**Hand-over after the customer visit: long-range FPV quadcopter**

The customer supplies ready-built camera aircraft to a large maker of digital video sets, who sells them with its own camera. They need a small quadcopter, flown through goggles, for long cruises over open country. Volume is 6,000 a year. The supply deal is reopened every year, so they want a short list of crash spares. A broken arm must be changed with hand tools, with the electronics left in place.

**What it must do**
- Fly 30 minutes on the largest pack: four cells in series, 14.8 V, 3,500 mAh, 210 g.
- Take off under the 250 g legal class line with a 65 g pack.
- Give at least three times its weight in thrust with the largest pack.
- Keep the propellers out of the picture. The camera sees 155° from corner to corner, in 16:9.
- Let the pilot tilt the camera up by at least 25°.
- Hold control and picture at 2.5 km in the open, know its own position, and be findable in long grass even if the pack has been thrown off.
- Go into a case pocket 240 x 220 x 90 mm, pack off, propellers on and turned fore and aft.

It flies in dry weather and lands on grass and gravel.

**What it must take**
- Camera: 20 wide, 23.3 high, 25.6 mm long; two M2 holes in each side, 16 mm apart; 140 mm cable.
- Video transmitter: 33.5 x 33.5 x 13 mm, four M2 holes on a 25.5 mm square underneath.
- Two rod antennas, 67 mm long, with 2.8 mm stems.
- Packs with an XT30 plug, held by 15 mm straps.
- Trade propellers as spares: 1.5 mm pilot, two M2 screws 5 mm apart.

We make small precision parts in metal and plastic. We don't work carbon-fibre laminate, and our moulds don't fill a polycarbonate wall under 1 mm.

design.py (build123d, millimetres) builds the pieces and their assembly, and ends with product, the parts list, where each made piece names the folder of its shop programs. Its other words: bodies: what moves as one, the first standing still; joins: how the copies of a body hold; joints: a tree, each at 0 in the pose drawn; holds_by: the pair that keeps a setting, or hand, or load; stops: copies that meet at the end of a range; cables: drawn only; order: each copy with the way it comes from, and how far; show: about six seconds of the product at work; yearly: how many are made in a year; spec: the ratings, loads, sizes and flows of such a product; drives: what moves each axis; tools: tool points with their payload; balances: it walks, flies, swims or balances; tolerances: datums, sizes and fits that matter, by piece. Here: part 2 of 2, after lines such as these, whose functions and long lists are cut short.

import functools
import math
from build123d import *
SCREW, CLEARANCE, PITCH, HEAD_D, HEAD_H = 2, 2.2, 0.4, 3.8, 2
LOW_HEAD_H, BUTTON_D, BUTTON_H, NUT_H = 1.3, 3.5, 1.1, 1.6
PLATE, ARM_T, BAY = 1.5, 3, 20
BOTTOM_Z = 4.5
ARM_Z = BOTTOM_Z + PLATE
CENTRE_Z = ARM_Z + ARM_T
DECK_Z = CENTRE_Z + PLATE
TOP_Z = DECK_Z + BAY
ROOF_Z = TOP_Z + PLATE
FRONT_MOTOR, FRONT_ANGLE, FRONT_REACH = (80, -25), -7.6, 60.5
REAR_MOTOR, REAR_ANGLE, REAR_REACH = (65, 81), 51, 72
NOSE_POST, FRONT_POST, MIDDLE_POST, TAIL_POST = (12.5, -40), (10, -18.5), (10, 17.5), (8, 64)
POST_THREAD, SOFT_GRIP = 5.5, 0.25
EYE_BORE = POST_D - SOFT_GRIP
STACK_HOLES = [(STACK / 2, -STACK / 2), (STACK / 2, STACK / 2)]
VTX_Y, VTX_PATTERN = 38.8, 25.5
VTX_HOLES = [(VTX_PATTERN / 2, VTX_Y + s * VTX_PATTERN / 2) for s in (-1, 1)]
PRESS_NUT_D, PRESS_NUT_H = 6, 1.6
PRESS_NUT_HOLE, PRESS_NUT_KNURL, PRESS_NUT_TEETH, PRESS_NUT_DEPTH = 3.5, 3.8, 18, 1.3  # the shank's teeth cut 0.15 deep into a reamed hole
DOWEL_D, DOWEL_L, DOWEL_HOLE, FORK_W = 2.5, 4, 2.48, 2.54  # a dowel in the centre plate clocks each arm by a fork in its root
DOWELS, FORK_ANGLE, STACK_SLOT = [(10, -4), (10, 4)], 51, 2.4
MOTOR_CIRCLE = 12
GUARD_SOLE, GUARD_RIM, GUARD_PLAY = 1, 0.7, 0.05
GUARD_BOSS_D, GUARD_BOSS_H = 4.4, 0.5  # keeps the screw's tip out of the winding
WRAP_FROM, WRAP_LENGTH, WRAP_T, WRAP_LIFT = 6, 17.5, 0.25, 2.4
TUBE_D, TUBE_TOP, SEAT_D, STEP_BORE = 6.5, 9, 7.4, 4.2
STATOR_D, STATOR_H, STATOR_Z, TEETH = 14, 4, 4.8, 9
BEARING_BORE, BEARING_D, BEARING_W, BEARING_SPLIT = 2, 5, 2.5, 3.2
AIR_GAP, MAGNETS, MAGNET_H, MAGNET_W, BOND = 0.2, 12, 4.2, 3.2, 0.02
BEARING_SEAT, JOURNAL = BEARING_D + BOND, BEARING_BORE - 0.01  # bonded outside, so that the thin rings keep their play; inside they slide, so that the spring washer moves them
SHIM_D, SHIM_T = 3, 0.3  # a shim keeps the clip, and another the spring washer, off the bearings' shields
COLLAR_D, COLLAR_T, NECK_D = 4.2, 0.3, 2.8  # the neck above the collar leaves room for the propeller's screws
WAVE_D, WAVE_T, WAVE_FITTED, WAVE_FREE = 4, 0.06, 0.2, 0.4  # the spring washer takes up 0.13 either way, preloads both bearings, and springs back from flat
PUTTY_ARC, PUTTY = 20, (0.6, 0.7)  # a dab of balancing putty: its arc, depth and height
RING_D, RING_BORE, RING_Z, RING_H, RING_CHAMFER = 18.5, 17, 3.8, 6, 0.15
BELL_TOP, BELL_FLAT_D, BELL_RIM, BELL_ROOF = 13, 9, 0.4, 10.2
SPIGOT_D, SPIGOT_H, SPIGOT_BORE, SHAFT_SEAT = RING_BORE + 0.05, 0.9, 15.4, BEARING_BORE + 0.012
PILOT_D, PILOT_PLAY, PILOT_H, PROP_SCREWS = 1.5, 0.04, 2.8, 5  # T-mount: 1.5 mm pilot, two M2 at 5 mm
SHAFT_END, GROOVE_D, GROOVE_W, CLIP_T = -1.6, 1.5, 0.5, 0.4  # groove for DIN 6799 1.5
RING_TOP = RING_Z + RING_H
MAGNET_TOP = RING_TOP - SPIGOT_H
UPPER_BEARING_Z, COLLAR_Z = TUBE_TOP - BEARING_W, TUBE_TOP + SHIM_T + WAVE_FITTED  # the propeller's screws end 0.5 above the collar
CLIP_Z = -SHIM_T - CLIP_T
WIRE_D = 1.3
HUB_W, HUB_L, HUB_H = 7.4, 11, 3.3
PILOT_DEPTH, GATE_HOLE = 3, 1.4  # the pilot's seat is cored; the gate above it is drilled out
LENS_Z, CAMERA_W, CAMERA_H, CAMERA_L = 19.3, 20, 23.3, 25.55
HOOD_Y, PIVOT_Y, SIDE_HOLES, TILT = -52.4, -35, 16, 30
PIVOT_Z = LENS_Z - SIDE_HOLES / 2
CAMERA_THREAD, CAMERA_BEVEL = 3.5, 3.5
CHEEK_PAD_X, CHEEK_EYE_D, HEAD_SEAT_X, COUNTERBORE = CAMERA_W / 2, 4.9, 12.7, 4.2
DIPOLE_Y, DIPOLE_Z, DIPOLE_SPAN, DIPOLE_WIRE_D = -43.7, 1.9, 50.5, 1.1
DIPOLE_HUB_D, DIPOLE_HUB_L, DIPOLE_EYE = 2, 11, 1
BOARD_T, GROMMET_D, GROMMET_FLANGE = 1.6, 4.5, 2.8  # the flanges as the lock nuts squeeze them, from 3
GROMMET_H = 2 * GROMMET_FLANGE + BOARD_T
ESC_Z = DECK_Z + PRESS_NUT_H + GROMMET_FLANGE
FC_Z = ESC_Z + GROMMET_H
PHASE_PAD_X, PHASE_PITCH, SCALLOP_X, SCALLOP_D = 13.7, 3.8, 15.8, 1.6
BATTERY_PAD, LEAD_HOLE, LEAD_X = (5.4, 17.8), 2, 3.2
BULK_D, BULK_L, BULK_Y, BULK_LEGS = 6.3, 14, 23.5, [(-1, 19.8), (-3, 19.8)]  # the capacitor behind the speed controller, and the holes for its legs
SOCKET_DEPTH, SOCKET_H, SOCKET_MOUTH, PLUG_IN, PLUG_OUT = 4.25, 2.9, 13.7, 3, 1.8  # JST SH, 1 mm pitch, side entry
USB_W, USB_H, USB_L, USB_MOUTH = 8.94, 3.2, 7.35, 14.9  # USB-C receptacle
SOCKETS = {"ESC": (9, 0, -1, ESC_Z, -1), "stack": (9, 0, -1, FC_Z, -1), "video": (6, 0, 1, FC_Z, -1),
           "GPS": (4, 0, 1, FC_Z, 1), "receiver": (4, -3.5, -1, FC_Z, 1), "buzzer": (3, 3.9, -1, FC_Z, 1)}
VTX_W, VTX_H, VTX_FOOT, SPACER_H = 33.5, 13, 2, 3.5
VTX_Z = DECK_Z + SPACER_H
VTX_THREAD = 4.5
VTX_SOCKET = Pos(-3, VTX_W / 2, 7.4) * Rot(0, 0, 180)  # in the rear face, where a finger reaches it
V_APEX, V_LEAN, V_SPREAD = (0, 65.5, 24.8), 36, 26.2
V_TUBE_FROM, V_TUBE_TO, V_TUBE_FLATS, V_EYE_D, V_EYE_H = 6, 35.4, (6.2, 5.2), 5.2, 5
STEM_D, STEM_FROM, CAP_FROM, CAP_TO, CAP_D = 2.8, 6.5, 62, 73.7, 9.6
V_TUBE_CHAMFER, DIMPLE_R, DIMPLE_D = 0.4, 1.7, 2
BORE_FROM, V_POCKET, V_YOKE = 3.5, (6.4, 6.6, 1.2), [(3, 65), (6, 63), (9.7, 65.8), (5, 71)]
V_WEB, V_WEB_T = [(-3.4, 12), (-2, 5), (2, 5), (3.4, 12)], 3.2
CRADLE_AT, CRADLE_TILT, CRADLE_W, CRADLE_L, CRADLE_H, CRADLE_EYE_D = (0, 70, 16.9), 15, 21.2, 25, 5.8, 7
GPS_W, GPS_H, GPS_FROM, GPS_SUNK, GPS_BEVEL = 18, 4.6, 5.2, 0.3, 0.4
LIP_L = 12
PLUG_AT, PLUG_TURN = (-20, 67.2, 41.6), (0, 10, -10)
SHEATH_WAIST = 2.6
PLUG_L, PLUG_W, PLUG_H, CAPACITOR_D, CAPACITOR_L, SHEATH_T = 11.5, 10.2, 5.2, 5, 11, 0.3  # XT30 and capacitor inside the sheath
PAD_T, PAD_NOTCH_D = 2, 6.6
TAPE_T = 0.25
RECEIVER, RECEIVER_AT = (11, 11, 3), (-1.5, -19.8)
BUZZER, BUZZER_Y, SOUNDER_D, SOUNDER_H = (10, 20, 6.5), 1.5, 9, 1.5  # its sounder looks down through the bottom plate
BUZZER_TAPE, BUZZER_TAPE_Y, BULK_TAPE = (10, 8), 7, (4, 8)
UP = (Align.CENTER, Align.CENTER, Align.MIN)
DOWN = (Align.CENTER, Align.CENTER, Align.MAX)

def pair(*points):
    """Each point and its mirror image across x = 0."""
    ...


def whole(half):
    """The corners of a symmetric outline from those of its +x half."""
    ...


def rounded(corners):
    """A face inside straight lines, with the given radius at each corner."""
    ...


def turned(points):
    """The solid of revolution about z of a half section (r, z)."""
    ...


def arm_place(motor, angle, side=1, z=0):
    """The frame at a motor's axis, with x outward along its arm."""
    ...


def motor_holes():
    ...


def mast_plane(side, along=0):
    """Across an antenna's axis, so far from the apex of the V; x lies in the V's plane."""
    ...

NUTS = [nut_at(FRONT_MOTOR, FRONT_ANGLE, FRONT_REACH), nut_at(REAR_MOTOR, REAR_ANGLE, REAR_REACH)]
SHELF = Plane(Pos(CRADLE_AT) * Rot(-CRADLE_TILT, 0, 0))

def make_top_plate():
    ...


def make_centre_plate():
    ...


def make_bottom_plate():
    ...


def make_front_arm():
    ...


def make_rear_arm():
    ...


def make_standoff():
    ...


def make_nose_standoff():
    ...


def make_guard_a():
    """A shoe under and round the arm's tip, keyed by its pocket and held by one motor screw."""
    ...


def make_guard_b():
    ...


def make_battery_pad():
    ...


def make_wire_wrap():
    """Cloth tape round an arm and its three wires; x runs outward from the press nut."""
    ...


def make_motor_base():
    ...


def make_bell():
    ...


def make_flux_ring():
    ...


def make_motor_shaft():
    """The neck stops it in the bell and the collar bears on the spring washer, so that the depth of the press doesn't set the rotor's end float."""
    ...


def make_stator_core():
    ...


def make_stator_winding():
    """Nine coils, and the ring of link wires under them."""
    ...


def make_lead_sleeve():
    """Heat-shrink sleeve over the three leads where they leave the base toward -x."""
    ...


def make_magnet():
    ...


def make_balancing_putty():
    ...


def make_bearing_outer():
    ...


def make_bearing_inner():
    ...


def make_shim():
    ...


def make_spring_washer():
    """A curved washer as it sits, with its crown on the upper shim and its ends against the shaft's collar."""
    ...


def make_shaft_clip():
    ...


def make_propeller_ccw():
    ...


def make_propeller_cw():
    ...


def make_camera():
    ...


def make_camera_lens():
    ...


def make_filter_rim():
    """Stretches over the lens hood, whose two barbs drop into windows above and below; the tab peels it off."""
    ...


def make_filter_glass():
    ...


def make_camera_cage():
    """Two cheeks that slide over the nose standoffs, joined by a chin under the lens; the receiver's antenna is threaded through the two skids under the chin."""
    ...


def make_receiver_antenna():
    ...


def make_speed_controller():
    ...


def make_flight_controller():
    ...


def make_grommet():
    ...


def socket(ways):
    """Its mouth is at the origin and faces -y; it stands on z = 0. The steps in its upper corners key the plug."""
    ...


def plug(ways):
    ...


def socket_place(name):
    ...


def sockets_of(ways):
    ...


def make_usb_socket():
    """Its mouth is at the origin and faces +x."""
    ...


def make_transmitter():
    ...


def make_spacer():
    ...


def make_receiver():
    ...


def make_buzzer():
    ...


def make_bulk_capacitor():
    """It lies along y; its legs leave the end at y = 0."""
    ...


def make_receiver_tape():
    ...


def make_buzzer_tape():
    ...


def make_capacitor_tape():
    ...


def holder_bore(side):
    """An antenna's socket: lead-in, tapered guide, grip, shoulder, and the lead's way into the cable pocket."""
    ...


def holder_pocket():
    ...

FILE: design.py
def make_antenna_holder():
    with BuildPart() as holder:
        with BuildSketch(Plane.XY.offset(TOP_Z - V_EYE_H)):
            Polygon(*whole(V_YOKE), align=None)
            with Locations(*pair(TAIL_POST)):
                Circle(V_EYE_D / 2)
        extrude(amount=V_EYE_H)
        for side in (1, -1):
            foot, tip = V_TUBE_FLATS
            for along, flats in ((V_TUBE_FROM, foot), (V_TUBE_TO - V_TUBE_CHAMFER, tip), (V_TUBE_TO, tip - 2 * V_TUBE_CHAMFER)):
                with BuildSketch(mast_plane(side, along)):
                    RegularPolygon(flats / 2, 6, major_radius=False)
            loft(ruled=True)
        with BuildSketch(Plane(Pos(V_APEX) * Rot(90 - V_LEAN, 0, 0))):
            with BuildLine():
                Polyline(*V_WEB)
                SagittaArc(V_WEB[-1], V_WEB[0], 1.8)
            make_face()
        extrude(amount=V_WEB_T / 2, both=True)
        with BuildSketch(Plane(Pos(V_APEX) * Rot(-V_LEAN, 0, 0)).offset(4)):
            with Locations((0, -1.2)):
                RegularPolygon(1.9, 6, major_radius=False)
        extrude(amount=5.6)
        add(holder_pocket(), mode=Mode.SUBTRACT)
        with Locations(*[(*at, TOP_Z) for at in pair(TAIL_POST)]):
            Hole(EYE_BORE / 2, V_EYE_H)
        add([holder_bore(1), holder_bore(-1)], mode=Mode.SUBTRACT)
    return holder.part


def make_video_antenna():
    r, cap = STEM_D / 2, CAP_D / 2
    with BuildPart() as antenna:
        add(turned([(0, STEM_FROM), (r, STEM_FROM), (r, CAP_FROM - 2), (r + 0.5, CAP_FROM - 2), (r + 0.6, CAP_FROM), (cap - 0.9, CAP_FROM), (cap - 0.1, CAP_FROM + 1.2), (cap, CAP_FROM + 3.2),
                    (cap - 0.25, CAP_FROM + 3.35), (cap, CAP_FROM + 3.5), (cap - 0.4, CAP_TO - 0.3), (cap - 0.7, CAP_TO), (0, CAP_TO)]))
        with Locations((0, 0, CAP_TO)):
            with PolarLocations(cap - 0.2, 2, 110):
                Box(0.8, 0.35, 7.5, align=DOWN, mode=Mode.SUBTRACT)
            with PolarLocations(DIMPLE_R, 4, 20):
                Hole(DIMPLE_D / 2, 0.6)
    return antenna.part


def cradle_pocket():
    """The module's seat, and the notch for its cable."""
    with BuildPart() as pocket:
        with BuildSketch(SHELF):
            with Locations((0, GPS_FROM)):
                RectangleRounded(GPS_W - SOFT_GRIP, GPS_W, 1, align=(Align.CENTER, Align.MIN))
        extrude(amount=-GPS_H)
        with BuildSketch(SHELF):
            with Locations((0, GPS_FROM + 1)):
                Rectangle(5, GPS_FROM + 2, align=(Align.CENTER, Align.MAX))
        extrude(amount=-GPS_H + 1.5)
    return pocket.part


def make_gps_cradle():
    """A shelf on the tail standoffs; a lip on each side closes over the module's bevel."""
    x, y = TAIL_POST
    with BuildPart() as cradle:
        with BuildSketch(SHELF) as shelf:
            Rectangle(CRADLE_W, CRADLE_L, align=(Align.CENTER, Align.MIN))
            fillet(shelf.vertices().group_by(Axis.Y)[-1], 1.8)
        extrude(amount=-CRADLE_H)
        with BuildSketch(Plane.XY.offset(DECK_Z)):
            Polygon(*whole([(3.5, CRADLE_AT[1] - 0.5), (x - 3, y), (CRADLE_W / 2, y), (CRADLE_W / 2, CRADLE_AT[1]), (3.5, CRADLE_AT[1])]), align=None)
            with Locations(*pair(TAIL_POST)):
                Circle(CRADLE_EYE_D / 2)
        extrude(amount=CRADLE_AT[2] - DECK_Z)
        add(cradle_pocket(), mode=Mode.SUBTRACT)
        with BuildSketch(Plane(SHELF.location * Pos(0, GPS_FROM + GPS_W / 2) * Rot(90, 0, 0))):
            edge, wall = GPS_W / 2 - GPS_BEVEL, GPS_W / 2 + GPS_BEVEL
            Polygon((wall, 0), (edge, 0), (edge, -GPS_SUNK), (wall, -GPS_SUNK - 2 * GPS_BEVEL), align=None)
            mirror(about=Plane.YZ)
        extrude(amount=LIP_L / 2, both=True)
        with Locations(*[(*at, CRADLE_AT[2]) for at in pair(TAIL_POST)]):
            Hole(EYE_BORE / 2, CRADLE_AT[2] - DECK_Z)
    return cradle.part


def make_gps_module():
    """A ceramic patch on its board; the top of its feed point lies at z = 0."""
    with BuildPart() as gps:
        with BuildSketch(Plane.XY.offset(-GPS_H)):
            RectangleRounded(GPS_W, GPS_W, 1)
        extrude(amount=GPS_H - GPS_SUNK)
        chamfer(gps.edges().group_by(Axis.Z)[-1], GPS_BEVEL)
        with Locations((0, -1.5, -GPS_SUNK)):
            Cone(1.3, 0.8, GPS_SUNK, align=UP)
    return gps.part


def make_battery_plug():
    """XT30 with its mouth at x = 0 and two 2 mm pins, 5 mm apart."""
    with BuildPart() as plug:
        with BuildSketch(Plane.YZ):
            RectangleRounded(PLUG_W, PLUG_H, 1.5)
        extrude(amount=PLUG_L)
        with BuildSketch(Plane.YZ):
            add(rounded([(-4.4, -1.9, 1.8), (4.4, -1.9, 0.3), (4.4, 1.9, 0.3), (-4.4, 1.9, 1.8)]))
            with GridLocations(5, 0, 2, 1):
                Circle(1, mode=Mode.SUBTRACT)
        extrude(amount=6, mode=Mode.SUBTRACT)
    return plug.part


def make_capacitor():
    with BuildPart() as can:
        with BuildSketch(Plane.YZ.offset(PLUG_L - CAPACITOR_L)):
            with Locations((0, (PLUG_H + CAPACITOR_D) / 2)):
                Circle(CAPACITOR_D / 2)
        extrude(amount=CAPACITOR_L)
        fillet(can.edges().filter_by(GeomType.CIRCLE), 0.4)
    return can.part


def make_plug_sheath():
    """Heat-shrink sleeve over the plug and its capacitor, drawn in toward the leads."""
    def section(x, half, low, shoulder, waist, crown, top, grow):
        corners = [(half + grow, low - grow, 1.4 + grow), (half + grow, shoulder + grow, 1.4 + grow), (waist + grow, shoulder + 0.6 + grow, 1.2 - grow), (crown + grow, top + grow, crown * 0.95 + grow)]
        return Plane.YZ.offset(x) * rounded(whole(corners))

    full = (PLUG_W / 2, -PLUG_H / 2, PLUG_H / 2, SHEATH_WAIST, CAPACITOR_D / 2, PLUG_H / 2 + CAPACITOR_D)
    with BuildPart() as sheath:
        for grow, mode in ((SHEATH_T, Mode.ADD), (0, Mode.SUBTRACT)):
            loft([section(0, *full, grow), section(PLUG_L + 0.2, *full, grow), section(PLUG_L + 2.8, 3.8, -2.2, 0.9, 1.5, 1.2, 3.8, grow)], ruled=True, mode=mode)
    return sheath.part


# ---- Fasteners

@functools.cache
def cap_screw(length, head=HEAD_H):
    with BuildPart() as screw:
        add(turned([(0, -length), (0.76, -length), (SCREW / 2, 0.24 - length), (SCREW / 2, 0), (HEAD_D / 2, 0), (HEAD_D / 2, head - 0.2), (HEAD_D / 2 - 0.2, head), (0, head)]))
        with BuildSketch(Plane.XY.offset(head)):
            RegularPolygon(0.75, 6, major_radius=False)
        extrude(amount=-1, mode=Mode.SUBTRACT)
    return screw.part


@functools.cache
def button_screw(length):
    with BuildPart() as screw:
        with BuildSketch(Plane.XZ):
            with BuildLine():
                Polyline((0.9, BUTTON_H), (0, BUTTON_H), (0, -length), (0.76, -length), (SCREW / 2, 0.24 - length), (SCREW / 2, 0), (BUTTON_D / 2, 0), (BUTTON_D / 2, 0.3))
                RadiusArc((BUTTON_D / 2, 0.3), (0.9, BUTTON_H), -1.6)
            make_face()
        revolve(axis=Axis.Z)
        with BuildSketch(Plane.XY.offset(BUTTON_H)):
            RegularPolygon(0.65, 6, major_radius=False)
        extrude(amount=-0.8, mode=Mode.SUBTRACT)
    return screw.part


def make_lock_nut():
    with BuildPart() as nut:
        with BuildSketch():
            RegularPolygon(2, 6, major_radius=False)
        extrude(amount=NUT_H)
        add(turned([(0, 0), (2, 0), (2.4, 0.3), (2.4, NUT_H - 0.3), (2, NUT_H), (0, NUT_H)]), mode=Mode.INTERSECT)
        with Locations((0, 0, NUT_H)):
            Cone(1.9, 1.6, 0.6, align=UP)
        Hole(SCREW / 2)
    return nut.part


def make_press_nut():
    with BuildPart() as nut:
        Cylinder(PRESS_NUT_D / 2, PRESS_NUT_H, align=UP)
        chamfer(nut.edges().sort_by(Axis.Z)[-1], 0.25)
        with BuildSketch():
            Polygon(*[tuple(Vector((PRESS_NUT_HOLE if k % 2 else PRESS_NUT_KNURL) / 2, 0).rotate(Axis.Z, 180 * k / PRESS_NUT_TEETH))[:2] for k in range(2 * PRESS_NUT_TEETH)], align=None)
        extrude(amount=-PRESS_NUT_DEPTH)
        Hole(SCREW / 2)
    return nut.part


def make_dowel():
    with BuildPart() as dowel:
        Cylinder(DOWEL_D / 2, DOWEL_L, align=UP)
        chamfer(dowel.edges().filter_by(GeomType.CIRCLE), 0.25)
    return dowel.part


# ---- Places. The rotors are numbered front left, front right, rear left, rear right

ARMS = [(motor, angle, reach, side) for motor, angle, reach in ((FRONT_MOTOR, FRONT_ANGLE, FRONT_REACH), (REAR_MOTOR, REAR_ANGLE, REAR_REACH)) for side in (1, -1)]
STATORS = [arm_place(motor, angle, side, CENTRE_Z) for motor, angle, _, side in ARMS]
ROTORS = [Pos(place.position) for place in STATORS]
SPINS = [1, -1, -1, 1]  # 1: anticlockwise from above
UNDER = Rot(180, 0, 0)
TURNED_OVER = [Pos(0, 0, -ARM_T), UNDER]  # a right arm is a left arm turned over
GUARD_SCREWS = [3 if spin > 0 else 0 for spin in SPINS]
CAMERA_PLACE = Pos(0, HOOD_Y, LENS_Z)
PLUG_PLACE = Pos(PLUG_AT) * Rot(*PLUG_TURN)
VTX_PLUG_PLACE = Pos(0, VTX_Y, VTX_Z) * VTX_SOCKET
BULK_Z = ARM_Z + TAPE_T + BULK_D / 2

if __name__ == "__main__":
    front_arm, rear_arm, post, nose_post, press_nut = make_front_arm(), make_rear_arm(), make_standoff(), make_nose_standoff(), make_press_nut()
    guard_a, guard_b, wrap, spacer, grommet = make_guard_a(), make_guard_b(), make_wire_wrap(), make_spacer(), make_grommet()
    base, core, winding, sleeve, outer, inner = make_motor_base(), make_stator_core(), make_stator_winding(), make_lead_sleeve(), make_bearing_outer(), make_bearing_inner()
    bell, flux_ring, magnet, shaft, shim, clip = make_bell(), make_flux_ring(), make_magnet(), make_motor_shaft(), make_shim(), make_shaft_clip()
    spring_washer, putty, dowel = make_spring_washer(), make_balancing_putty(), make_dowel()
    ccw, cw, antenna, lock_nut = make_propeller_ccw(), make_propeller_cw(), make_video_antenna(), make_lock_nut()
    assembly = Compound(children=[
        Pos(0, 0, BOTTOM_Z) * make_bottom_plate(),  # Bottom plate-1
        Pos(0, 0, CENTRE_Z) * make_centre_plate(),  # Centre plate-1
        Pos(0, 0, TOP_Z) * make_top_plate(),  # Top plate-1
        *[place * way * front_arm for place, way in zip(STATORS[:2], TURNED_OVER)],  # Front arm
        *[place * way * rear_arm for place, way in zip(STATORS[2:], TURNED_OVER)],  # Rear arm
        *[Pos(*at, DECK_Z) * press_nut for at in pair(*NUTS, *STACK_HOLES)],  # Press nut
        *[Pos(*at, DECK_Z - DOWEL_L) * dowel for at in pair(*DOWELS)],  # Arm dowel
        *[Pos(*at, BOTTOM_Z) * UNDER * button_screw(7) for at in pair(*NUTS)],  # Arm screw
        *[Pos(*at, DECK_Z) * post for at in pair(FRONT_POST, MIDDLE_POST, TAIL_POST)],  # Standoff
        *[Pos(*at, ARM_Z) * nose_post for at in pair(NOSE_POST)],  # Nose standoff
        *[Pos(*at, BOTTOM_Z) * UNDER * cap_screw(10, LOW_HEAD_H) for at in pair(FRONT_POST, MIDDLE_POST)],  # Root screw
        *[Pos(*at, z) * UNDER * cap_screw(6, LOW_HEAD_H) for point, z in ((NOSE_POST, BOTTOM_Z), (TAIL_POST, CENTRE_Z)) for at in pair(point)],  # Standoff screw
        *[Pos(*at, ROOF_Z) * cap_screw(6, LOW_HEAD_H) for at in pair(NOSE_POST, FRONT_POST, MIDDLE_POST, TAIL_POST)],  # Top screw
        Pos(0, 0, ROOF_Z) * make_battery_pad(),  # Battery pad-1
        *[place * Pos(0, 0, -ARM_T - GUARD_SOLE) * guard_a for place, spin in zip(STATORS, SPINS) if spin > 0],  # Arm guard A
        *[place * Pos(0, 0, -ARM_T - GUARD_SOLE) * guard_b for place, spin in zip(STATORS, SPINS) if spin < 0],  # Arm guard B
        *[place * Pos(*motor_holes()[k], -ARM_T - GUARD_SOLE - GUARD_BOSS_H) * UNDER * button_screw(7) for place, k in zip(STATORS, GUARD_SCREWS)],  # Guard screw
        *[place * Pos(*at, -ARM_T) * UNDER * button_screw(6) for place, k in zip(STATORS, GUARD_SCREWS) for j, at in enumerate(motor_holes()) if j != k],  # Motor screw
        *[place * Pos(-reach, 0, -ARM_T) * wrap for place, (_, _, reach, _) in zip(STATORS, ARMS)],  # Wire wrap
        *[place * base for place in STATORS],  # Motor base
        *[place * Pos(0, 0, STATOR_Z) * core for place in STATORS],  # Stator core
        *[place * Pos(0, 0, STATOR_Z) * winding for place in STATORS],  # Stator winding
        *[place * sleeve for place in STATORS],  # Lead sleeve
        *[place * Pos(0, 0, z) * outer for place in ROTORS for z in (0, UPPER_BEARING_Z)],  # Bearing outer ring
        *[place * Pos(0, 0, z) * inner for place in ROTORS for z in (0, UPPER_BEARING_Z)],  # Bearing inner ring
        *[place * shaft for place in ROTORS],  # Motor shaft
        *[place * bell for place in ROTORS],  # Rotor bell
        *[place * Pos(0, 0, RING_Z) * flux_ring for place in ROTORS],  # Flux ring
        *[place * Rot(0, 0, 360 * k / MAGNETS) * Pos(0, 0, MAGNET_TOP - MAGNET_H) * magnet for place in ROTORS for k in range(MAGNETS)],  # Magnet
        *[place * Pos(0, 0, MAGNET_TOP - MAGNET_H - PUTTY[1]) * putty for place in ROTORS],  # Balancing putty
        *[place * Pos(0, 0, TUBE_TOP + SHIM_T) * spring_washer for place in ROTORS],  # Spring washer
        *[place * Pos(0, 0, z) * shim for place in ROTORS for z in (-SHIM_T, TUBE_TOP)],  # Shim washer
        *[place * Pos(0, 0, CLIP_Z) * clip for place in ROTORS],  # Shaft clip
        *[place * Pos(0, 0, BELL_TOP) * ccw for place, spin in zip(ROTORS, SPINS) if spin > 0],  # Propeller CCW
        *[place * Pos(0, 0, BELL_TOP) * cw for place, spin in zip(ROTORS, SPINS) if spin < 0],  # Propeller CW
        *[place * Pos(0, s * PROP_SCREWS / 2, BELL_TOP + HUB_H) * cap_screw(6) for place in ROTORS for s in (1, -1)],  # Hub screw
        *[Pos(*at, BOTTOM_Z) * UNDER * cap_screw(25) for at in pair(*STACK_HOLES)],  # Stack screw
        *[Pos(*at, z - GROMMET_FLANGE) * grommet for z in (ESC_Z, FC_Z) for at in pair(*STACK_HOLES)],  # Grommet
        Pos(0, 0, ESC_Z) * make_speed_controller(),  # Speed controller-1
        Pos(0, 0, FC_Z) * make_flight_controller(),  # Flight controller-1
        *[Pos(*at, FC_Z + BOARD_T + GROMMET_FLANGE) * lock_nut for at in pair(*STACK_HOLES)],  # Lock nut
        Pos(USB_MOUTH, 0, FC_Z + BOARD_T) * make_usb_socket(),  # USB socket-1
        *[socket_place(name) * socket(9) for name in sockets_of(9)],  # Socket 9-way
        *[socket_place(name) * plug(9) for name in sockets_of(9)],  # Plug 9-way
        *[socket_place(name) * socket(6) for name in sockets_of(6)],  # Socket 6-way
        *[place * plug(6) for place in (socket_place("video"), VTX_PLUG_PLACE)],  # Plug 6-way
        *[socket_place(name) * socket(4) for name in sockets_of(4)],  # Socket 4-way
        *[socket_place(name) * plug(4) for name in sockets_of(4)],  # Plug 4-way
        *[socket_place(name) * socket(3) for name in sockets_of(3)],  # Socket 3-way
        *[socket_place(name) * plug(3) for name in sockets_of(3)],  # Plug 3-way
        Pos(*RECEIVER_AT, ARM_Z) * make_receiver_tape(),  # Receiver tape-1
        Pos(*RECEIVER_AT, ARM_Z + TAPE_T) * make_receiver(),  # Receiver-1
        Pos(0, BUZZER_TAPE_Y, ARM_Z) * make_buzzer_tape(),  # Buzzer tape-1
        Pos(0, BUZZER_Y, ARM_Z + TAPE_T) * make_buzzer(),  # Buzzer-1
        Pos(0, BULK_Y + BULK_TAPE[1] / 2, ARM_Z) * make_capacitor_tape(),  # Capacitor tape-1
        Pos(0, BULK_Y, BULK_Z - 0.1) * make_bulk_capacitor(),  # Bulk capacitor-1
        *[Pos(*at, DECK_Z) * spacer for at in pair(*VTX_HOLES)],  # Spacer
        Pos(0, VTX_Y, VTX_Z) * make_transmitter(),  # Video transmitter-1
        *[Pos(*at, CENTRE_Z) * UNDER * button_screw(8) for at in pair(*VTX_HOLES)],  # Transmitter screw
        Location() * make_camera_cage(),  # Camera cage-1
        CAMERA_PLACE * make_camera(),  # Camera-1
        CAMERA_PLACE * make_camera_lens(),  # Camera lens-1
        CAMERA_PLACE * make_filter_rim(),  # Filter rim-1
        CAMERA_PLACE * make_filter_glass(),  # Filter glass-1
        *[Pos(s * HEAD_SEAT_X, PIVOT_Y, z) * Rot(0, s * 90, 0) * cap_screw(5) for z in (PIVOT_Z, PIVOT_Z + SIDE_HOLES) for s in (1, -1)],  # Camera screw
        Pos(0, DIPOLE_Y, DIPOLE_Z) * make_receiver_antenna(),  # Receiver antenna-1
        Location() * make_gps_cradle(),  # GPS cradle-1
        SHELF.location * Pos(0, GPS_FROM + GPS_W / 2) * make_gps_module(),  # GPS module-1
        Location() * make_antenna_holder(),  # Antenna holder-1
        *[mast_plane(side).location * antenna for side in (1, -1)],  # Video antenna
        PLUG_PLACE * make_battery_plug(),  # Battery plug-1
        PLUG_PLACE * make_capacitor(),  # Capacitor-1

        PLUG_PLACE * make_plug_sheath(),  # Plug sheath-1
    ])


# ---- The product

ROTOR_NAMES = ["front left rotor", "front right rotor", "rear left rotor", "rear right rotor"]


def copies(piece, *numbers):
    return [f"{piece}-{n}" for n in numbers]


def every(piece, count):
    return copies(piece, *range(1, count + 1))


def of_motor(piece, n, count=1):
    """The copies of a piece in motor n (1 to 4), which has count of them."""
    return copies(piece, *range((n - 1) * count + 1, n * count + 1))


def handed(a, b, n):
    """The copy of a handed piece at rotor n: a where it turns anticlockwise, else b."""
    return f"{a if SPINS[n - 1] > 0 else b}-{(n + 1) // 2}"


def tapped(x, y, z0, z1):
    return {"male": False, "d": SCREW, "pitch": PITCH, "from": [x, y, z0], "to": [x, y, z1]}


def made(folder, material, finish, **more):
    return {"folder": folder, "material": material, "finish": finish, **more}


def bought(name, material, finish, grams, **more):
    return {"bought": name, "material": material, "finish": finish, "grams": grams, **more}


def screw(kind, length, finish="blackened steel"):
    """Everything shakes, so every screw is locked by a nylon patch."""
    return bought(f"{kind} screw M2 x {length}, class 10.9, threaded to the head, with nylon thread-lock patch", "bolt steel 23MnB4", finish, round(HEAD_GRAMS[kind] + 0.02 * length, 2),
                  threads=[{"male": True, "d": SCREW, "pitch": PITCH, "from": [0, 0, 0], "to": [0, 0, -length]}])


FRAME_SHEET, FRAME_BLACK, SOFT_BLACK, ANODISED = "aluminium 7075-T6", "#2b2b2d aluminium", "#303032 plastic", "#3a3a3c aluminium"
NICKEL, CAP, LOW_CAP, BUTTON = "#b9babd steel", "socket cap", "low-head socket cap", "button head socket"
HEAD_GRAMS = {CAP: 0.16, LOW_CAP: 0.1, BUTTON: 0.06}
STATOR = "wound stator 1404 for a brushless outrunner motor, 9N12P, 2750 rpm/V, 14.8 V 10 A, sensorless (back-EMF)"
BEARING = "ball bearing MR52ZZ 2 x 5 x 2.5"
CAMERA = "FPV camera 1/1.3 inch, 155 degrees, 4K, with 140 mm coaxial cable"
PIGTAIL = "XT30 battery plug 15 A with polymer capacitor 35 V 100 uF (5 x 11), heat-shrink sheath and 18 AWG leads"
MOTORS = (1, 2, 3, 4)
THRUST = 3.7  # newtons of one rotor at full throttle

pieces = {
    "Bottom plate": made("bottom_plate", FRAME_SHEET, FRAME_BLACK),
    "Centre plate": made("centre_plate", FRAME_SHEET, FRAME_BLACK),
    "Top plate": made("top_plate", FRAME_SHEET, FRAME_BLACK),
    "Front arm": made("front_arm", FRAME_SHEET, FRAME_BLACK),
    "Rear arm": made("rear_arm", FRAME_SHEET, FRAME_BLACK),
    "Standoff": made("standoff", "aluminium 6061-T6", ANODISED),
    "Nose standoff": made("nose_standoff", "aluminium 6061-T6", ANODISED),
    "Battery pad": made("battery_pad", "rubber EPDM", "#262628 rubber"),
    "Arm guard A": made("guard_a", "TPU", SOFT_BLACK),
    "Arm guard B": made("guard_b", "TPU", SOFT_BLACK),
    "Camera cage": made("camera_cage", "TPU", SOFT_BLACK),
    "GPS cradle": made("gps_cradle", "TPU", SOFT_BLACK),
    "Antenna holder": made("antenna_holder", "TPU", SOFT_BLACK),
    "Filter rim": made("filter_rim", "TPU", "#4a4a4d plastic"),
    # Smoked, translucent nylon fills a blade's thin edge
    "Propeller CCW": made("propeller_ccw", "PA6", "#38383c plastic"),
    "Propeller CW": made("propeller_cw", "PA6", "#38383c plastic"),
    "Motor base": made("motor_base", "aluminium 7075-T6", "#55565a aluminium"),
    "Rotor bell": made("bell", "aluminium 7075-T6", "#7c7d81 aluminium"),
    "Flux ring": made("flux_ring", "free-cutting steel 11SMnPb30", NICKEL),
    "Motor shaft": made("motor_shaft", "stainless steel 420", "stainless steel"),
    "Speed controller": made("speed_controller", "FR4", "white plastic"),  # laid out for these motors' peak, 10 A in each phase
    "Flight controller": made("flight_controller", "FR4", "white plastic"),
    "Stator core": bought(STATOR, "electrical steel M270-35A", "#3f5a45 paint", 1.7),
    "Stator winding": bought(STATOR, "copper", "copper", 1.4),
    "Lead sleeve": bought(STATOR, "rubber", "#2c2c2e rubber", 0.05),
    "Magnet": bought("arc magnet N52SH, nickel plated, 4.2 x 3.2 x 1.3", "neodymium", "nickel", 0.13),
    "Balancing putty": bought("two-part epoxy balancing putty", "epoxy", "#2f6fc0 plastic", 0.002),
    "Bearing outer ring": bought(BEARING, "bearing steel 100Cr6", "steel", 0.12),
    "Bearing inner ring": bought(BEARING, "bearing steel 100Cr6", "steel", 0.07),
    "Shim washer": bought("brass shim washer 2 x 3 x 0.3", "brass C260", "brass", 0.009),
    "Spring washer": bought(f"curved spring washer 2 x {WAVE_D} x {WAVE_T}, free height {WAVE_FREE}, fitted {WAVE_FITTED}", "stainless spring steel 301", "stainless steel", 0.004, flexible=True),
    "Shaft clip": {"bought": "DIN6799 1.5"},
    "Press nut": bought(f"broaching press nut M2, hardened, knurled shank {PRESS_NUT_KNURL} for a hole of {PRESS_NUT_HOLE}", "stainless steel 420", "#6b6862 steel", 0.35,
                        threads=[tapped(0, 0, -PRESS_NUT_DEPTH, PRESS_NUT_H)]),
    "Arm dowel": {"bought": "ISO2338 2.5x4"},
    "Root screw": screw(LOW_CAP, 10), "Standoff screw": screw(LOW_CAP, 6), "Stack screw": screw(CAP, 25), "Camera screw": screw(CAP, 5),
    "Top screw": screw(LOW_CAP, 6, NICKEL), "Hub screw": screw(CAP, 6, NICKEL),
    "Arm screw": screw(BUTTON, 7), "Motor screw": screw(BUTTON, 6), "Guard screw": screw(BUTTON, 7), "Transmitter screw": screw(BUTTON, 8),
    "Lock nut": {"bought": "ISO10511 M2"},
    "Grommet": bought("silicone damping grommet M2, 4.5 x 7.6", "silicone", "#f4f4f2 plastic", 0.1),
    "Spacer": bought("nylon hexagon spacer 4 x 2.2 x 3.5", "PA6", "black plastic", 0.04),
    "Wire wrap": bought("cloth harness tape, 9 wide, wound with overlap", "fabric", "#333335 fabric", 0.12),
    "Receiver": bought("ExpressLRS 2.4 GHz radio receiver, 5 V, 11 x 11 x 3, sleeved", "FR4", "black plastic", 0.6),
    "Receiver tape": bought("double-sided foam tape 11 x 11 x 0.25", "foam", "grey foam", 0.02),
    "Receiver antenna": bought("2.4 GHz T dipole antenna of flexible wire, with coaxial lead", "PVC", "#2c2c2e plastic", 0.5),
    "Buzzer": bought("locator buzzer 5 V 100 dB with white light and its own protected cell, 20 x 10 x 8", "ABS", "black plastic", 2.7),
    "Buzzer tape": bought("double-sided foam tape 10 x 8 x 0.25", "foam", "grey foam", 0.02),
    "Bulk capacitor": bought("polymer capacitor 35 V 220 uF, 6.3 x 14, 25 milliohm, 3 A ripple, with sleeved legs", "aluminium 6061-T6", "black plastic", 0.6),
    "Capacitor tape": bought("double-sided foam tape 4 x 8 x 0.25", "foam", "grey foam", 0.01),
    "Video transmitter": bought("digital video transmitter 5.8 GHz, 7.4 to 26.4 V 10 W, 33.5 x 33.5 x 13", "aluminium 6061-T6", "#343436 paint", 15.6,
                                threads=[tapped(x, y - VTX_Y, 0, VTX_THREAD) for x, y in pair(*VTX_HOLES)]),
    "Video antenna": bought("5.8 GHz circular-polarised antenna with coaxial stem", "ABS", "#3a3a3c plastic", 2.1),
    "Camera": bought(CAMERA, "aluminium 6061-T6", "#343436 paint", 15, threads=[
        {"male": False, "d": SCREW, "pitch": PITCH, "from": [s * CAMERA_W / 2, PIVOT_Y - HOOD_Y, z * SIDE_HOLES / 2], "to": [s * (CAMERA_W / 2 - CAMERA_THREAD), PIVOT_Y - HOOD_Y, z * SIDE_HOLES / 2]}
        for s in (1, -1) for z in (1, -1)]),
    "Camera lens": bought(CAMERA, "glass", "#2f2733 paint", 1.4),
    "Filter glass": bought("UV filter glass, coated, cut to shape, 0.6 thick", "glass", "#4b4252 glass", 0.4),
    "GPS module": bought("GPS module M10 with 18 x 18 ceramic patch, 5 V", "ceramic", "#1c1c1e plastic", 4.5),
    "USB socket": bought("USB-C receptacle, 16 pins", "stainless steel 304", "nickel", 0.7),
    **{f"Socket {n}-way": bought(f"JST SH socket SM0{n}B-SRSS-TB, 1 A", "PA6", "#e6e0c8 plastic", 0.03 * n) for n in (9, 6, 4, 3)},
    **{f"Plug {n}-way": bought(f"JST SH keyed plug SHR-0{n}V-S with crimped contacts", "PA6", "#f2f0e6 plastic", 0.015 * n) for n in (9, 6, 4, 3)},
    "Battery plug": bought(PIGTAIL, "PA6", "yellow plastic", 1.2),
    "Capacitor": bought(PIGTAIL, "aluminium 6061-T6", "black plastic", 0.5),
    "Plug sheath": bought(PIGTAIL, "rubber", "#2a2a2c plastic", 0.3),
}


def connector(kind, name):
    ways = SOCKETS[name][0]
    return f"{kind} {ways}-way-{sockets_of(ways).index(name) + 1}"


def rotor_copies(n):
    return [*of_motor("Rotor bell", n), *of_motor("Flux ring", n), *of_motor("Motor shaft", n), *of_motor("Magnet", n, MAGNETS), *of_motor("Bearing inner ring", n, 2),
            f"Balancing putty-{n}", f"Spring washer-{n}", *of_motor("Shim washer", n, 2), f"Shaft clip-{n}", handed("Propeller CCW", "Propeller CW", n), *of_motor("Hub screw", n, 2)]


def motor_joins(n):
    # Shaft and flux ring are bonded as well as pressed
    # The inner rings are a sliding fit, held between the shims by spring washer and clip, so that the rotor pulls out by hand
    return [[f"Stator core-{n}", f"Motor base-{n}", "glue"], [f"Motor shaft-{n}", f"Rotor bell-{n}", "press"], [f"Flux ring-{n}", f"Rotor bell-{n}", "press"],
            [f"Shaft clip-{n}", f"Motor shaft-{n}", "snap"], *[[m, f"Flux ring-{n}", "glue"] for m in (*of_motor("Magnet", n, MAGNETS), f"Balancing putty-{n}")],
            *[[b, f"Motor base-{n}", "glue"] for b in of_motor("Bearing outer ring", n, 2)]]


ABOVE, BELOW = [0, 0, 1], [0, 0, -1]


def put(what, way=ABOVE, travel=30):
    return {"put": what if isinstance(what, list) else [what], "from": list(way), "travel": travel}


def motor_steps(n):
    """Each rotor is spun on a balancer once its magnets are in, and trimmed with putty to grade G6.3: 0.01 g mm at 28,000 rpm."""
    (low_outer, high_outer), (low_inner, high_inner), (low_shim, high_shim) = (of_motor(p, n, 2) for p in ("Bearing outer ring", "Bearing inner ring", "Shim washer"))
    return [{"group": f"rotor {n}", "steps": [{"put": [f"Rotor bell-{n}"]}, put(f"Motor shaft-{n}", BELOW, 10), put(f"Flux ring-{n}", BELOW, 15),
                                              put(of_motor("Magnet", n, MAGNETS), BELOW, 15), put(f"Balancing putty-{n}", BELOW, 5)]},
            {"group": f"motor {n}", "steps": [{"put": [f"Motor base-{n}"]}, put([low_outer, low_inner], BELOW, 6), put([high_outer, high_inner], ABOVE, 6),
                                              put([f"Stator core-{n}", f"Stator winding-{n}", f"Lead sleeve-{n}"], ABOVE, 12), put(high_shim, ABOVE, 5), put(f"Spring washer-{n}", ABOVE, 5),
                                              put(f"@rotor {n}", ABOVE, 15), put(low_shim, BELOW, 5), put(f"Shaft clip-{n}", (-1, 0, 0), 12)]}]


def facing(name):
    return 0, SOCKETS[name][2], 0


FC_SOCKETS = [name for name in SOCKETS if name != "ESC"]
order = [
    *[step for n in MOTORS for step in motor_steps(n)],
    {"group": "deck", "steps": [{"put": ["Centre plate-1"]}, put(every("Press nut", 8) + every("Arm dowel", 4), ABOVE, 5)]},
    {"group": "lower board", "steps": [{"put": ["Speed controller-1"]}, put(connector("Socket", "ESC"), BELOW, 5), put(copies("Grommet", 1, 2, 3, 4), ABOVE, 8)]},
    {"group": "upper board", "steps": [{"put": ["Flight controller-1"]}, put("USB socket-1", ABOVE, 5),
                                       *[put(connector("Socket", name), (0, 0, SOCKETS[name][4]), 5) for name in FC_SOCKETS], put(copies("Grommet", 5, 6, 7, 8), ABOVE, 8)]},
    {"group": "filter", "steps": [{"put": ["Filter rim-1"]}, put("Filter glass-1", (0, 1, 0), 8)]},
    {"group": "nose", "steps": [{"put": ["Camera cage-1"]}, put(["Camera-1", "Camera lens-1"]), put(copies("Camera screw", 1, 3), (1, 0, 0), 12),
                                put(copies("Camera screw", 2, 4), (-1, 0, 0), 12), put("@filter", (0, -1, 0), 8)]},
    {"group": "tail", "steps": [{"put": ["GPS cradle-1"]}, put("GPS module-1", SHELF.z_dir, 10)]},
    {"put": ["Bottom plate-1"]}, put(every("Front arm", 2) + every("Rear arm", 2)), put("@deck"), put(every("Arm screw", 4), BELOW),
    put(every("Standoff", 6) + every("Nose standoff", 2)), put(every("Root screw", 4) + every("Standoff screw", 4), BELOW),
    put(every("Stack screw", 4), BELOW),
    *[put(f"@motor {n}") for n in MOTORS], put(every("Arm guard A", 2) + every("Arm guard B", 2), BELOW), put(every("Motor screw", 12) + every("Guard screw", 4), BELOW),
    put(["Receiver tape-1", "Buzzer tape-1", "Capacitor tape-1"]), put(["Receiver-1", "Buzzer-1", "Bulk capacitor-1"]),
    put("@lower board"),  # the phase wires and the capacitor's legs are soldered to it just before it is lowered
    {"put": every("Wire wrap", 4), "in_place": "wound"},
    put("@upper board"), put(every("Lock nut", 4)), *[put(connector("Plug", name), facing(name), 6) for name in SOCKETS],
    put(every("Spacer", 4)), put("Video transmitter-1"), put(every("Transmitter screw", 4), BELOW),
    put("Plug 6-way-2", (0, 1, 0), 3.5),  # the video harness, held aside until now, is laid over the transmitter
    put("@tail"), put("Antenna holder-1"), *[put(f"Video antenna-{n}", mast_plane(side).z_dir, 35) for n, side in ((1, 1), (2, -1))],
    put("@nose", ABOVE, 35), {"put": ["Receiver antenna-1"], "in_place": "threaded"},  # each leg is bent and pushed through its eye from the middle
    put("Top plate-1", (0, -1, 1), 20), put(every("Top screw", 8)), put("Battery pad-1"),
    # The plug hangs on its leads, which are soldered to the speed controller before that goes in; here it is only bent into place
    put(["Battery plug-1", "Capacitor-1", "Plug sheath-1"], (-1, 0, 0)),
    put(every("Propeller CCW", 2) + every("Propeller CW", 2)), put(every("Hub screw", 8)),  # to 0.04 N m, 13 MPa under the heads; their patches lock them
]


def cable(d, finish, *stations):
    """Stations are (point, direction) on the frame, or (body, point, direction)."""
    through = [s if len(s) == 3 else ("frame", *s) for s in stations]
    return {"d": d, "finish": finish, "through": [[body, list(Vector(at)), list(Vector(way).normalized())] for body, at, way in through]}


def phase_wire(n, k):
    """Wire k (-1, 0, 1) of motor n: out of the sleeve, along the arm, through the wrap, and up to its pad."""
    _, _, reach, side = ARMS[n - 1]
    place, front = STATORS[n - 1], n <= 2
    across = k * WIRE_D * side
    along = [((-4.4, 3.3), -0.7), ((-9.5, 1.5), -0.25), ((-16, 0.68), 0), ((WRAP_FROM + WRAP_LENGTH - reach, 0.68), 0), ((WRAP_FROM - reach, WRAP_LIFT + 0.5), 0.42)]
    stations = [((place * Pos(x, across, z)).position, (place * Pos(-1, 0, rise)).position - place.position) for (x, z), rise in along]
    pad = (side * PHASE_PAD_X, PHASE_PITCH * (k + (-1.5 if front else 1.5)), ESC_Z - WIRE_D / 2)
    if front:
        stations += [((side * (20.8 + 0.4 * k), -14.4 + 1.7 * k, 13.7), (-side, 1.1 + 0.3 * k, 0.15)), (pad, (-side, 0.8 + 0.3 * k, 0.1))]
    else:
        stations += [((side * (19.6 - 1.2 * k), 22.5 + 0.6 * k, 13.8), (-side * 0.3, -1, 0.05)), (pad, (-side * 0.4, -1, 0.1))]
    return cable(WIRE_D, BLACK_WIRE, *stations)


def contact(name, k):
    """Where wire k leaves a plug."""
    ways, x, edge, z, side = SOCKETS[name]
    return x + k - (ways - 1) / 2, edge * (SOCKET_MOUTH + PLUG_OUT), z + (BOARD_T + SOCKET_H / 2 if side > 0 else -SOCKET_H / 2)


def battery_lead(side, finish):
    x, pad, out = side * LEAD_X, side * BATTERY_PAD[0], (PLUG_PLACE * Pos(1, 0, 0)).position - PLUG_PLACE.position
    under = DECK_Z + SPACER_H / 2
    return cable(2.3, finish, ((PLUG_PLACE * Pos(PLUG_L, side * 1.25, 0)).position, out), ((1.2 + side * 2, 62.6, 29), (0.1 * side, -0.1, -1)), ((x, 62.6, under + 7.2), BELOW),
                 ((x, 55.4, under), FORWARD), ((pad, 41, under), FORWARD), ((pad, 25, under), FORWARD), ((pad, BATTERY_PAD[1], ESC_Z - 1.15), (0, -1, 0.1)))


def video_wire(k, finish):
    """Up from under the flight controller, in a slack bow over the transmitter, and round into its rear face."""
    start, end = Vector(contact("video", k)), (VTX_PLUG_PLACE * Pos(2.5 - k, -PLUG_OUT, SOCKET_H / 2)).position
    x, turn = 0.75 * k - 5.4, (ON_VTX - end.Z) / 2
    return cable(0.7, finish, (start, AFT), ((x + 0.4, start.Y + 2.8, 24), (-0.3, 0, 1)), ((x, 23, ON_VTX), AFT), ((x + 1.6, 31, ON_VTX), AFT), ((x - 2.6, 43, ON_VTX), AFT),
                 ((end.X, 53, ON_VTX), AFT), ((end.X, end.Y + 0.6, ON_VTX), AFT), ((end.X, end.Y + 0.6 + turn, end.Z + turn), BELOW), (end, FORWARD))


BLACK_WIRE, RED_WIRE, YELLOW_WIRE, WHITE_WIRE = "#1e1e20 plastic", "#d8232a plastic", "#d9b92c plastic", "#e8e8e8 plastic"
SERIAL = [RED_WIRE, BLACK_WIRE, YELLOW_WIRE, WHITE_WIRE]
FORWARD, AFT = (0, -1, 0), (0, 1, 0)
LOOP, ON_FC, ON_VTX = GROMMET_H / 2, FC_Z + BOARD_T + 2.4, VTX_Z + VTX_H + 0.45  # cables lie low, and leave 2.5 under the top plate for the pack's straps

# Rails: battery, a 4S pack, 14.8 V (16.8 V full), through the XT30 (15 A lasting, 30 A in bursts), 18 AWG leads and a 0.25 milliohm shunt to the speed controller.
#   Hovering takes 5 A with the largest pack. The flight controller reads the shunt, counts the mAh, and holds the pack's current to the plug's 30 A, and to 15 A
#   after ten seconds. The bridges chop it: four motors at their peak, 10 A each, take 29 A at 72 % duty; at their lasting 4 A they take 12 A.
# Two polymer capacitors, 220 uF at the board and 100 uF at the plug, bear 5 A of ripple; a suppressor on each board clamps at 29 V. There is no fuse.
#   10 V 2 A and 5 V 2 A come from the flight controller's two converters, and 3.3 V 0.5 A from its regulator; each board's chips have their own 3.3 V.
# Motors: one three-phase bridge of the speed controller each, by three 24 AWG wires along the arm; back-EMF gives the rotor's position, and the bridge brakes it.
#   A bridge whose motor is blocked sees no back-EMF, and switches off.
# Flight controller: battery (1 A, on two pairs of 1 A pins), the current signal and four two-way throttle lines by the nine-way harness. Gyroscope and barometer are on its board.
# Video transmitter: 10 V and a serial port by the six-way harness, 60 mm long; it feeds the camera by its coaxial cable, and the antennas by two more.
# GPS module, receiver: 5 V and a serial port each, on the same pins (1 5 V, 2 ground, 3 TX, 4 RX), so that swapped leads do no harm. Buzzer: 5 V and a switched line.
# There is no stop button: the radio's disarm command or the failsafe stops the motors, and unplugging the pack isolates them.
cables = [
    *[phase_wire(n, k) for n in MOTORS for k in (-1, 0, 1)],
    battery_lead(1, RED_WIRE), battery_lead(-1, BLACK_WIRE),
    *[cable(0.7, finish, (contact("ESC", k), FORWARD), (Vector(contact("ESC", k)) + (0, -LOOP, LOOP), ABOVE), (contact("stack", k), AFT))
      for k, finish in enumerate(2 * [RED_WIRE] + 2 * [BLACK_WIRE] + [YELLOW_WIRE] + 4 * [WHITE_WIRE])],
    *[cable(0.8, finish, ((side * 1.25, BULK_Y, BULK_Z), FORWARD), ((*leg, ESC_Z - 2.5), ABOVE), ((*leg, ESC_Z), ABOVE))
      for side, leg, finish in zip((1, -1), BULK_LEGS, (RED_WIRE, BLACK_WIRE))],
    *[video_wire(k, BLACK_WIRE) for k in range(6)],
    *[cable(0.7, BLACK_WIRE, (contact("GPS", k), AFT), ((x + 2.4, 24.2, ON_VTX), AFT), ((x + 3.6, 31, ON_VTX), AFT), ((x + 2.6, 53.6, ON_VTX), AFT), ((x + 2.4, 59.3, 23.5), (0, 0.45, -1)),
            ((x, 62.6, 18.4), (-0.2, 1, -1)), ((x, 67, 15.6), (0, 1, -0.3)), ((SHELF.location * Pos(x, GPS_FROM, -2.2)).position, SHELF.y_dir))
      for k in range(4) for x in [0.8 * (k - 1.5)]],
    *[cable(0.7, finish, (contact("receiver", k), FORWARD), ((x, y, 21), BELOW), ((x, y, ARM_Z + TAPE_T + RECEIVER[2]), BELOW))
      for k, finish in enumerate(SERIAL) for x, y in [(-5.8 + 0.8 * (k % 2), -18.4 - 0.8 * (k // 2))]],
    *[cable(0.7, finish, (contact("buzzer", k), FORWARD), ((x, -18.4, 21), BELOW), ((x, -18.4, 10.5), BELOW), ((x, -15.4, 7.5), AFT), ((x - 2.4, BUZZER_Y - BUZZER[1] / 2, 7.5), AFT))
      for k, finish in enumerate(SERIAL[:3]) for x in [4.9 + 0.75 * k]],
    cable(0.8, BLACK_WIRE, ((-4.5, RECEIVER_AT[1] - RECEIVER[1] / 2, 6.7), FORWARD), ((-3.8, -30, 5.2), (0.2, -1, -0.5)), ((-1.5, -37, 2.6), (0.3, -1, -0.2)),
          ((0, DIPOLE_Y + DIPOLE_HUB_D / 2, DIPOLE_Z), FORWARD)),
    cable(1.2, BLACK_WIRE, ("camera", (0.4, HOOD_Y + CAMERA_L - CAMERA_BEVEL / 2, LENS_Z + (CAMERA_W - CAMERA_BEVEL) / 2), (0, 1, 0.4)), ((0.4, -10.5, ON_FC + 1.3), AFT),
          ((5.2, 0, ON_FC + 1), (0, 1, -0.1)), ((0.2, 5, ON_FC), (-1, 0, 0)), ((-4.8, 0, ON_FC), FORWARD), ((0.6, -5.4, ON_FC), (1, 0, 0)), ((6.6, 0.6, ON_FC), AFT),
          ((5, 14, ON_FC), AFT), ((5, VTX_Y - VTX_W / 2, VTX_Z + 10.5), (0, 1, -0.2))),
    *[cable(0.9, BLACK_WIRE, (mast_plane(side, STEM_FROM).origin, -mast_plane(side).z_dir), ((side * 1.5, 66.6, 25), BELOW), ((side * 5.1, 61, 20.5), FORWARD),
            ((side * 5.1, VTX_Y + VTX_W / 2 - 0.3, 20.5), FORWARD)) for side in (1, -1)],
]

product = {
    "name": "Long range FPV quadcopter",
    "yearly": 6000,
    "pieces": pieces,
    "bodies": {"frame": ["Bottom plate-1"], **{name: rotor_copies(n) for n, name in zip(MOTORS, ROTOR_NAMES)},
               "camera": ["Camera-1", "Camera lens-1", "Filter rim-1", "Filter glass-1", *every("Camera screw", 4)]},
    "joins": [
        *[join for n in MOTORS for join in motor_joins(n)],
        *[[part, "Centre plate-1", "press"] for part in every("Press nut", 8) + every("Arm dowel", 4)],
        *[[f"Wire wrap-{n}", arm_copy, "tie"] for n, arm_copy in zip(MOTORS, every("Front arm", 2) + every("Rear arm", 2))],
        *[[f"Grommet-{n}", "Speed controller-1" if n <= 4 else "Flight controller-1", "snap"] for n in range(1, 9)],
        *[[connector("Socket", name), "Speed controller-1" if name == "ESC" else "Flight controller-1", "solder"] for name in SOCKETS],
        *[[connector("Plug", name), connector("Socket", name), "press"] for name in SOCKETS],  # every plug has a friction lock and pulls out by hand
        *[[mount, post, "press"] for mount in ("GPS cradle-1", "Antenna holder-1") for post in copies("Standoff", 5, 6)],
        *[["Camera cage-1", post, "press"] for post in every("Nose standoff", 2)],
        *[[mast, "Antenna holder-1", "press"] for mast in every("Video antenna", 2)],
        ["Plug 6-way-2", "Video transmitter-1", "press"], ["USB socket-1", "Flight controller-1", "solder"], ["GPS module-1", "GPS cradle-1", "snap"], ["Receiver antenna-1", "Camera cage-1", "press"],
        ["Receiver tape-1", "Bottom plate-1", "glue"], ["Receiver-1", "Receiver tape-1", "glue"], ["Buzzer tape-1", "Bottom plate-1", "glue"], ["Buzzer-1", "Buzzer tape-1", "glue"],
        ["Capacitor tape-1", "Bottom plate-1", "glue"], ["Bulk capacitor-1", "Capacitor tape-1", "glue"],
        ["Battery pad-1", "Top plate-1", "glue"], ["Filter glass-1", "Filter rim-1", "glue"], ["Filter rim-1", "Camera-1", "snap"],
    ],
    "joints": [
        *[{"name": name, "type": "hinge", "on": "frame", "moves": name, "at": list(place.position), "axis": [0, 0, spin]} for name, place, spin in zip(ROTOR_NAMES, ROTORS, SPINS)],
        {"name": "camera tilt", "type": "hinge", "on": "frame", "moves": "camera", "at": [0, PIVOT_Y, PIVOT_Z], "axis": [-1, 0, 0], "range": [0, TILT],
         "holds_by": ["Camera screw-3", "Camera cage-1"]},  # all four screws clamp the cheeks, and are slackened to set the tilt
    ],
    "stops": [{"joint": "camera tilt", "at": angle, "between": ["Camera screw-3", "Camera cage-1"]} for angle in (0, TILT)],
    # 3.5 mN m/A; 4 A lasting, 10 A peak and 28,000 rpm with the propeller on are estimates for this size of motor
    "drives": [{"joint": name, "by": [f"Stator core-{n}", f"Flux ring-{n}"], "rated": 0.014, "peak": 0.035, "speed": 28000 * 6, "brake": False} for n, name in zip(MOTORS, ROTOR_NAMES)],
    "tools": [{"on": "Battery pad-1", "at": [0, 35, ROOF_Z + PAD_T], "payload_kg": 0.21}],  # the largest pack, 4S lithium-ion; its two straps come loose in the box
    "balances": True,  # it flies
    "cables": cables,
    "order": order,
    "show": [{"move": {"camera tilt": 25}, "seconds": 1},
             {"move": {name: 720 for name in ROTOR_NAMES}, "seconds": 1.5},
             {"move": {name: 4320 for name in ROTOR_NAMES}, "seconds": 3, "steady": True},
             {"move": {"camera tilt": 0}, "seconds": 1}],
    "tolerances": {
        "Motor base": {"general": "ISO 2768-fH", "datums": [[MOTOR_CIRCLE / 4, MOTOR_CIRCLE / 4, 0], [0, 0, BEARING_W / 2]],
                       "features": [{"at": [0, 0, z + BEARING_W / 2], "d": BEARING_SEAT, "size": [-0.012, 0], "position": 0.01, "ra": 0.8} for z in (0, UPPER_BEARING_Z)]
                       + [{"at": [BEARING_D / 2 - 0.2, 0, z], "place": 0.02} for z in (BEARING_W, UPPER_BEARING_Z)]
                       + [{"at": [TUBE_D / 2 - BOND, 0, STATOR_Z + STATOR_H / 2], "size": [-0.01, 0.01], "position": 0.02}]},
        "Rotor bell": {"general": "ISO 2768-fH", "datums": [[BELL_FLAT_D / 4, 0, BELL_TOP], [0, 0, BELL_TOP - 1]],
                       "features": [{"at": [0, 0, BELL_TOP - 1], "d": BEARING_BORE, "size": "JS6"},
                                    {"at": [SPIGOT_D / 2, 0, RING_TOP - 0.2], "size": "js7", "position": 0.03}]},
        "Motor shaft": {"general": "ISO 2768-fH", "features": [{"at": [JOURNAL / 2, 0, STATOR_Z], "size": [-0.004, 0.002], "ra": 0.4},
                                                               {"at": [SHAFT_SEAT / 2, 0, BELL_TOP - 1], "size": [-0.002, 0.002]},
                                                               *({"at": [r, 0, z], "place": 0.02} for r, z in ((COLLAR_D / 2 - 0.2, COLLAR_Z), (GROOVE_D / 2 + 0.1, CLIP_Z)))]},
        "Centre plate": {"general": "ISO 2768-fH", "features": [{"at": [*at, PLATE / 2], "d": size, "size": "H7", "position": 0.05}
                                                                for size, holes in ((PRESS_NUT_HOLE, NUTS + STACK_HOLES), (DOWEL_HOLE, DOWELS)) for at in pair(*holes)]},
        **{arm_piece: {"general": "ISO 2768-fH"} for arm_piece in ("Front arm", "Rear arm")},
        **{f"Propeller {hand}": {"features": [{"at": [0, 0, PILOT_DEPTH / 2], "d": PILOT_D, "size": [-0.035, 0.035], "position": 0.07}]} for hand in ("CCW", "CW")},
        "Flux ring": {"general": "ISO 2768-fH", "features": [{"at": [0, 0, RING_H / 2], "d": RING_BORE, "size": "JS7"}]},
    },
    "spec": {"grams": 177.8, "volts": 14.8, "run_hours": 0.5,  # the mass without a pack; the hours on the largest, 3,500 mAh
             "loads": [*({"on": f"Motor base-{n}", "newtons": THRUST, "way": ABOVE} for n in (1, 3)),
                       {"on": "Top plate-1", "newtons": 8.3, "way": BELOW, "at": [0, 35, ROOF_Z]}]},  # the largest pack at full thrust, 4 g
}
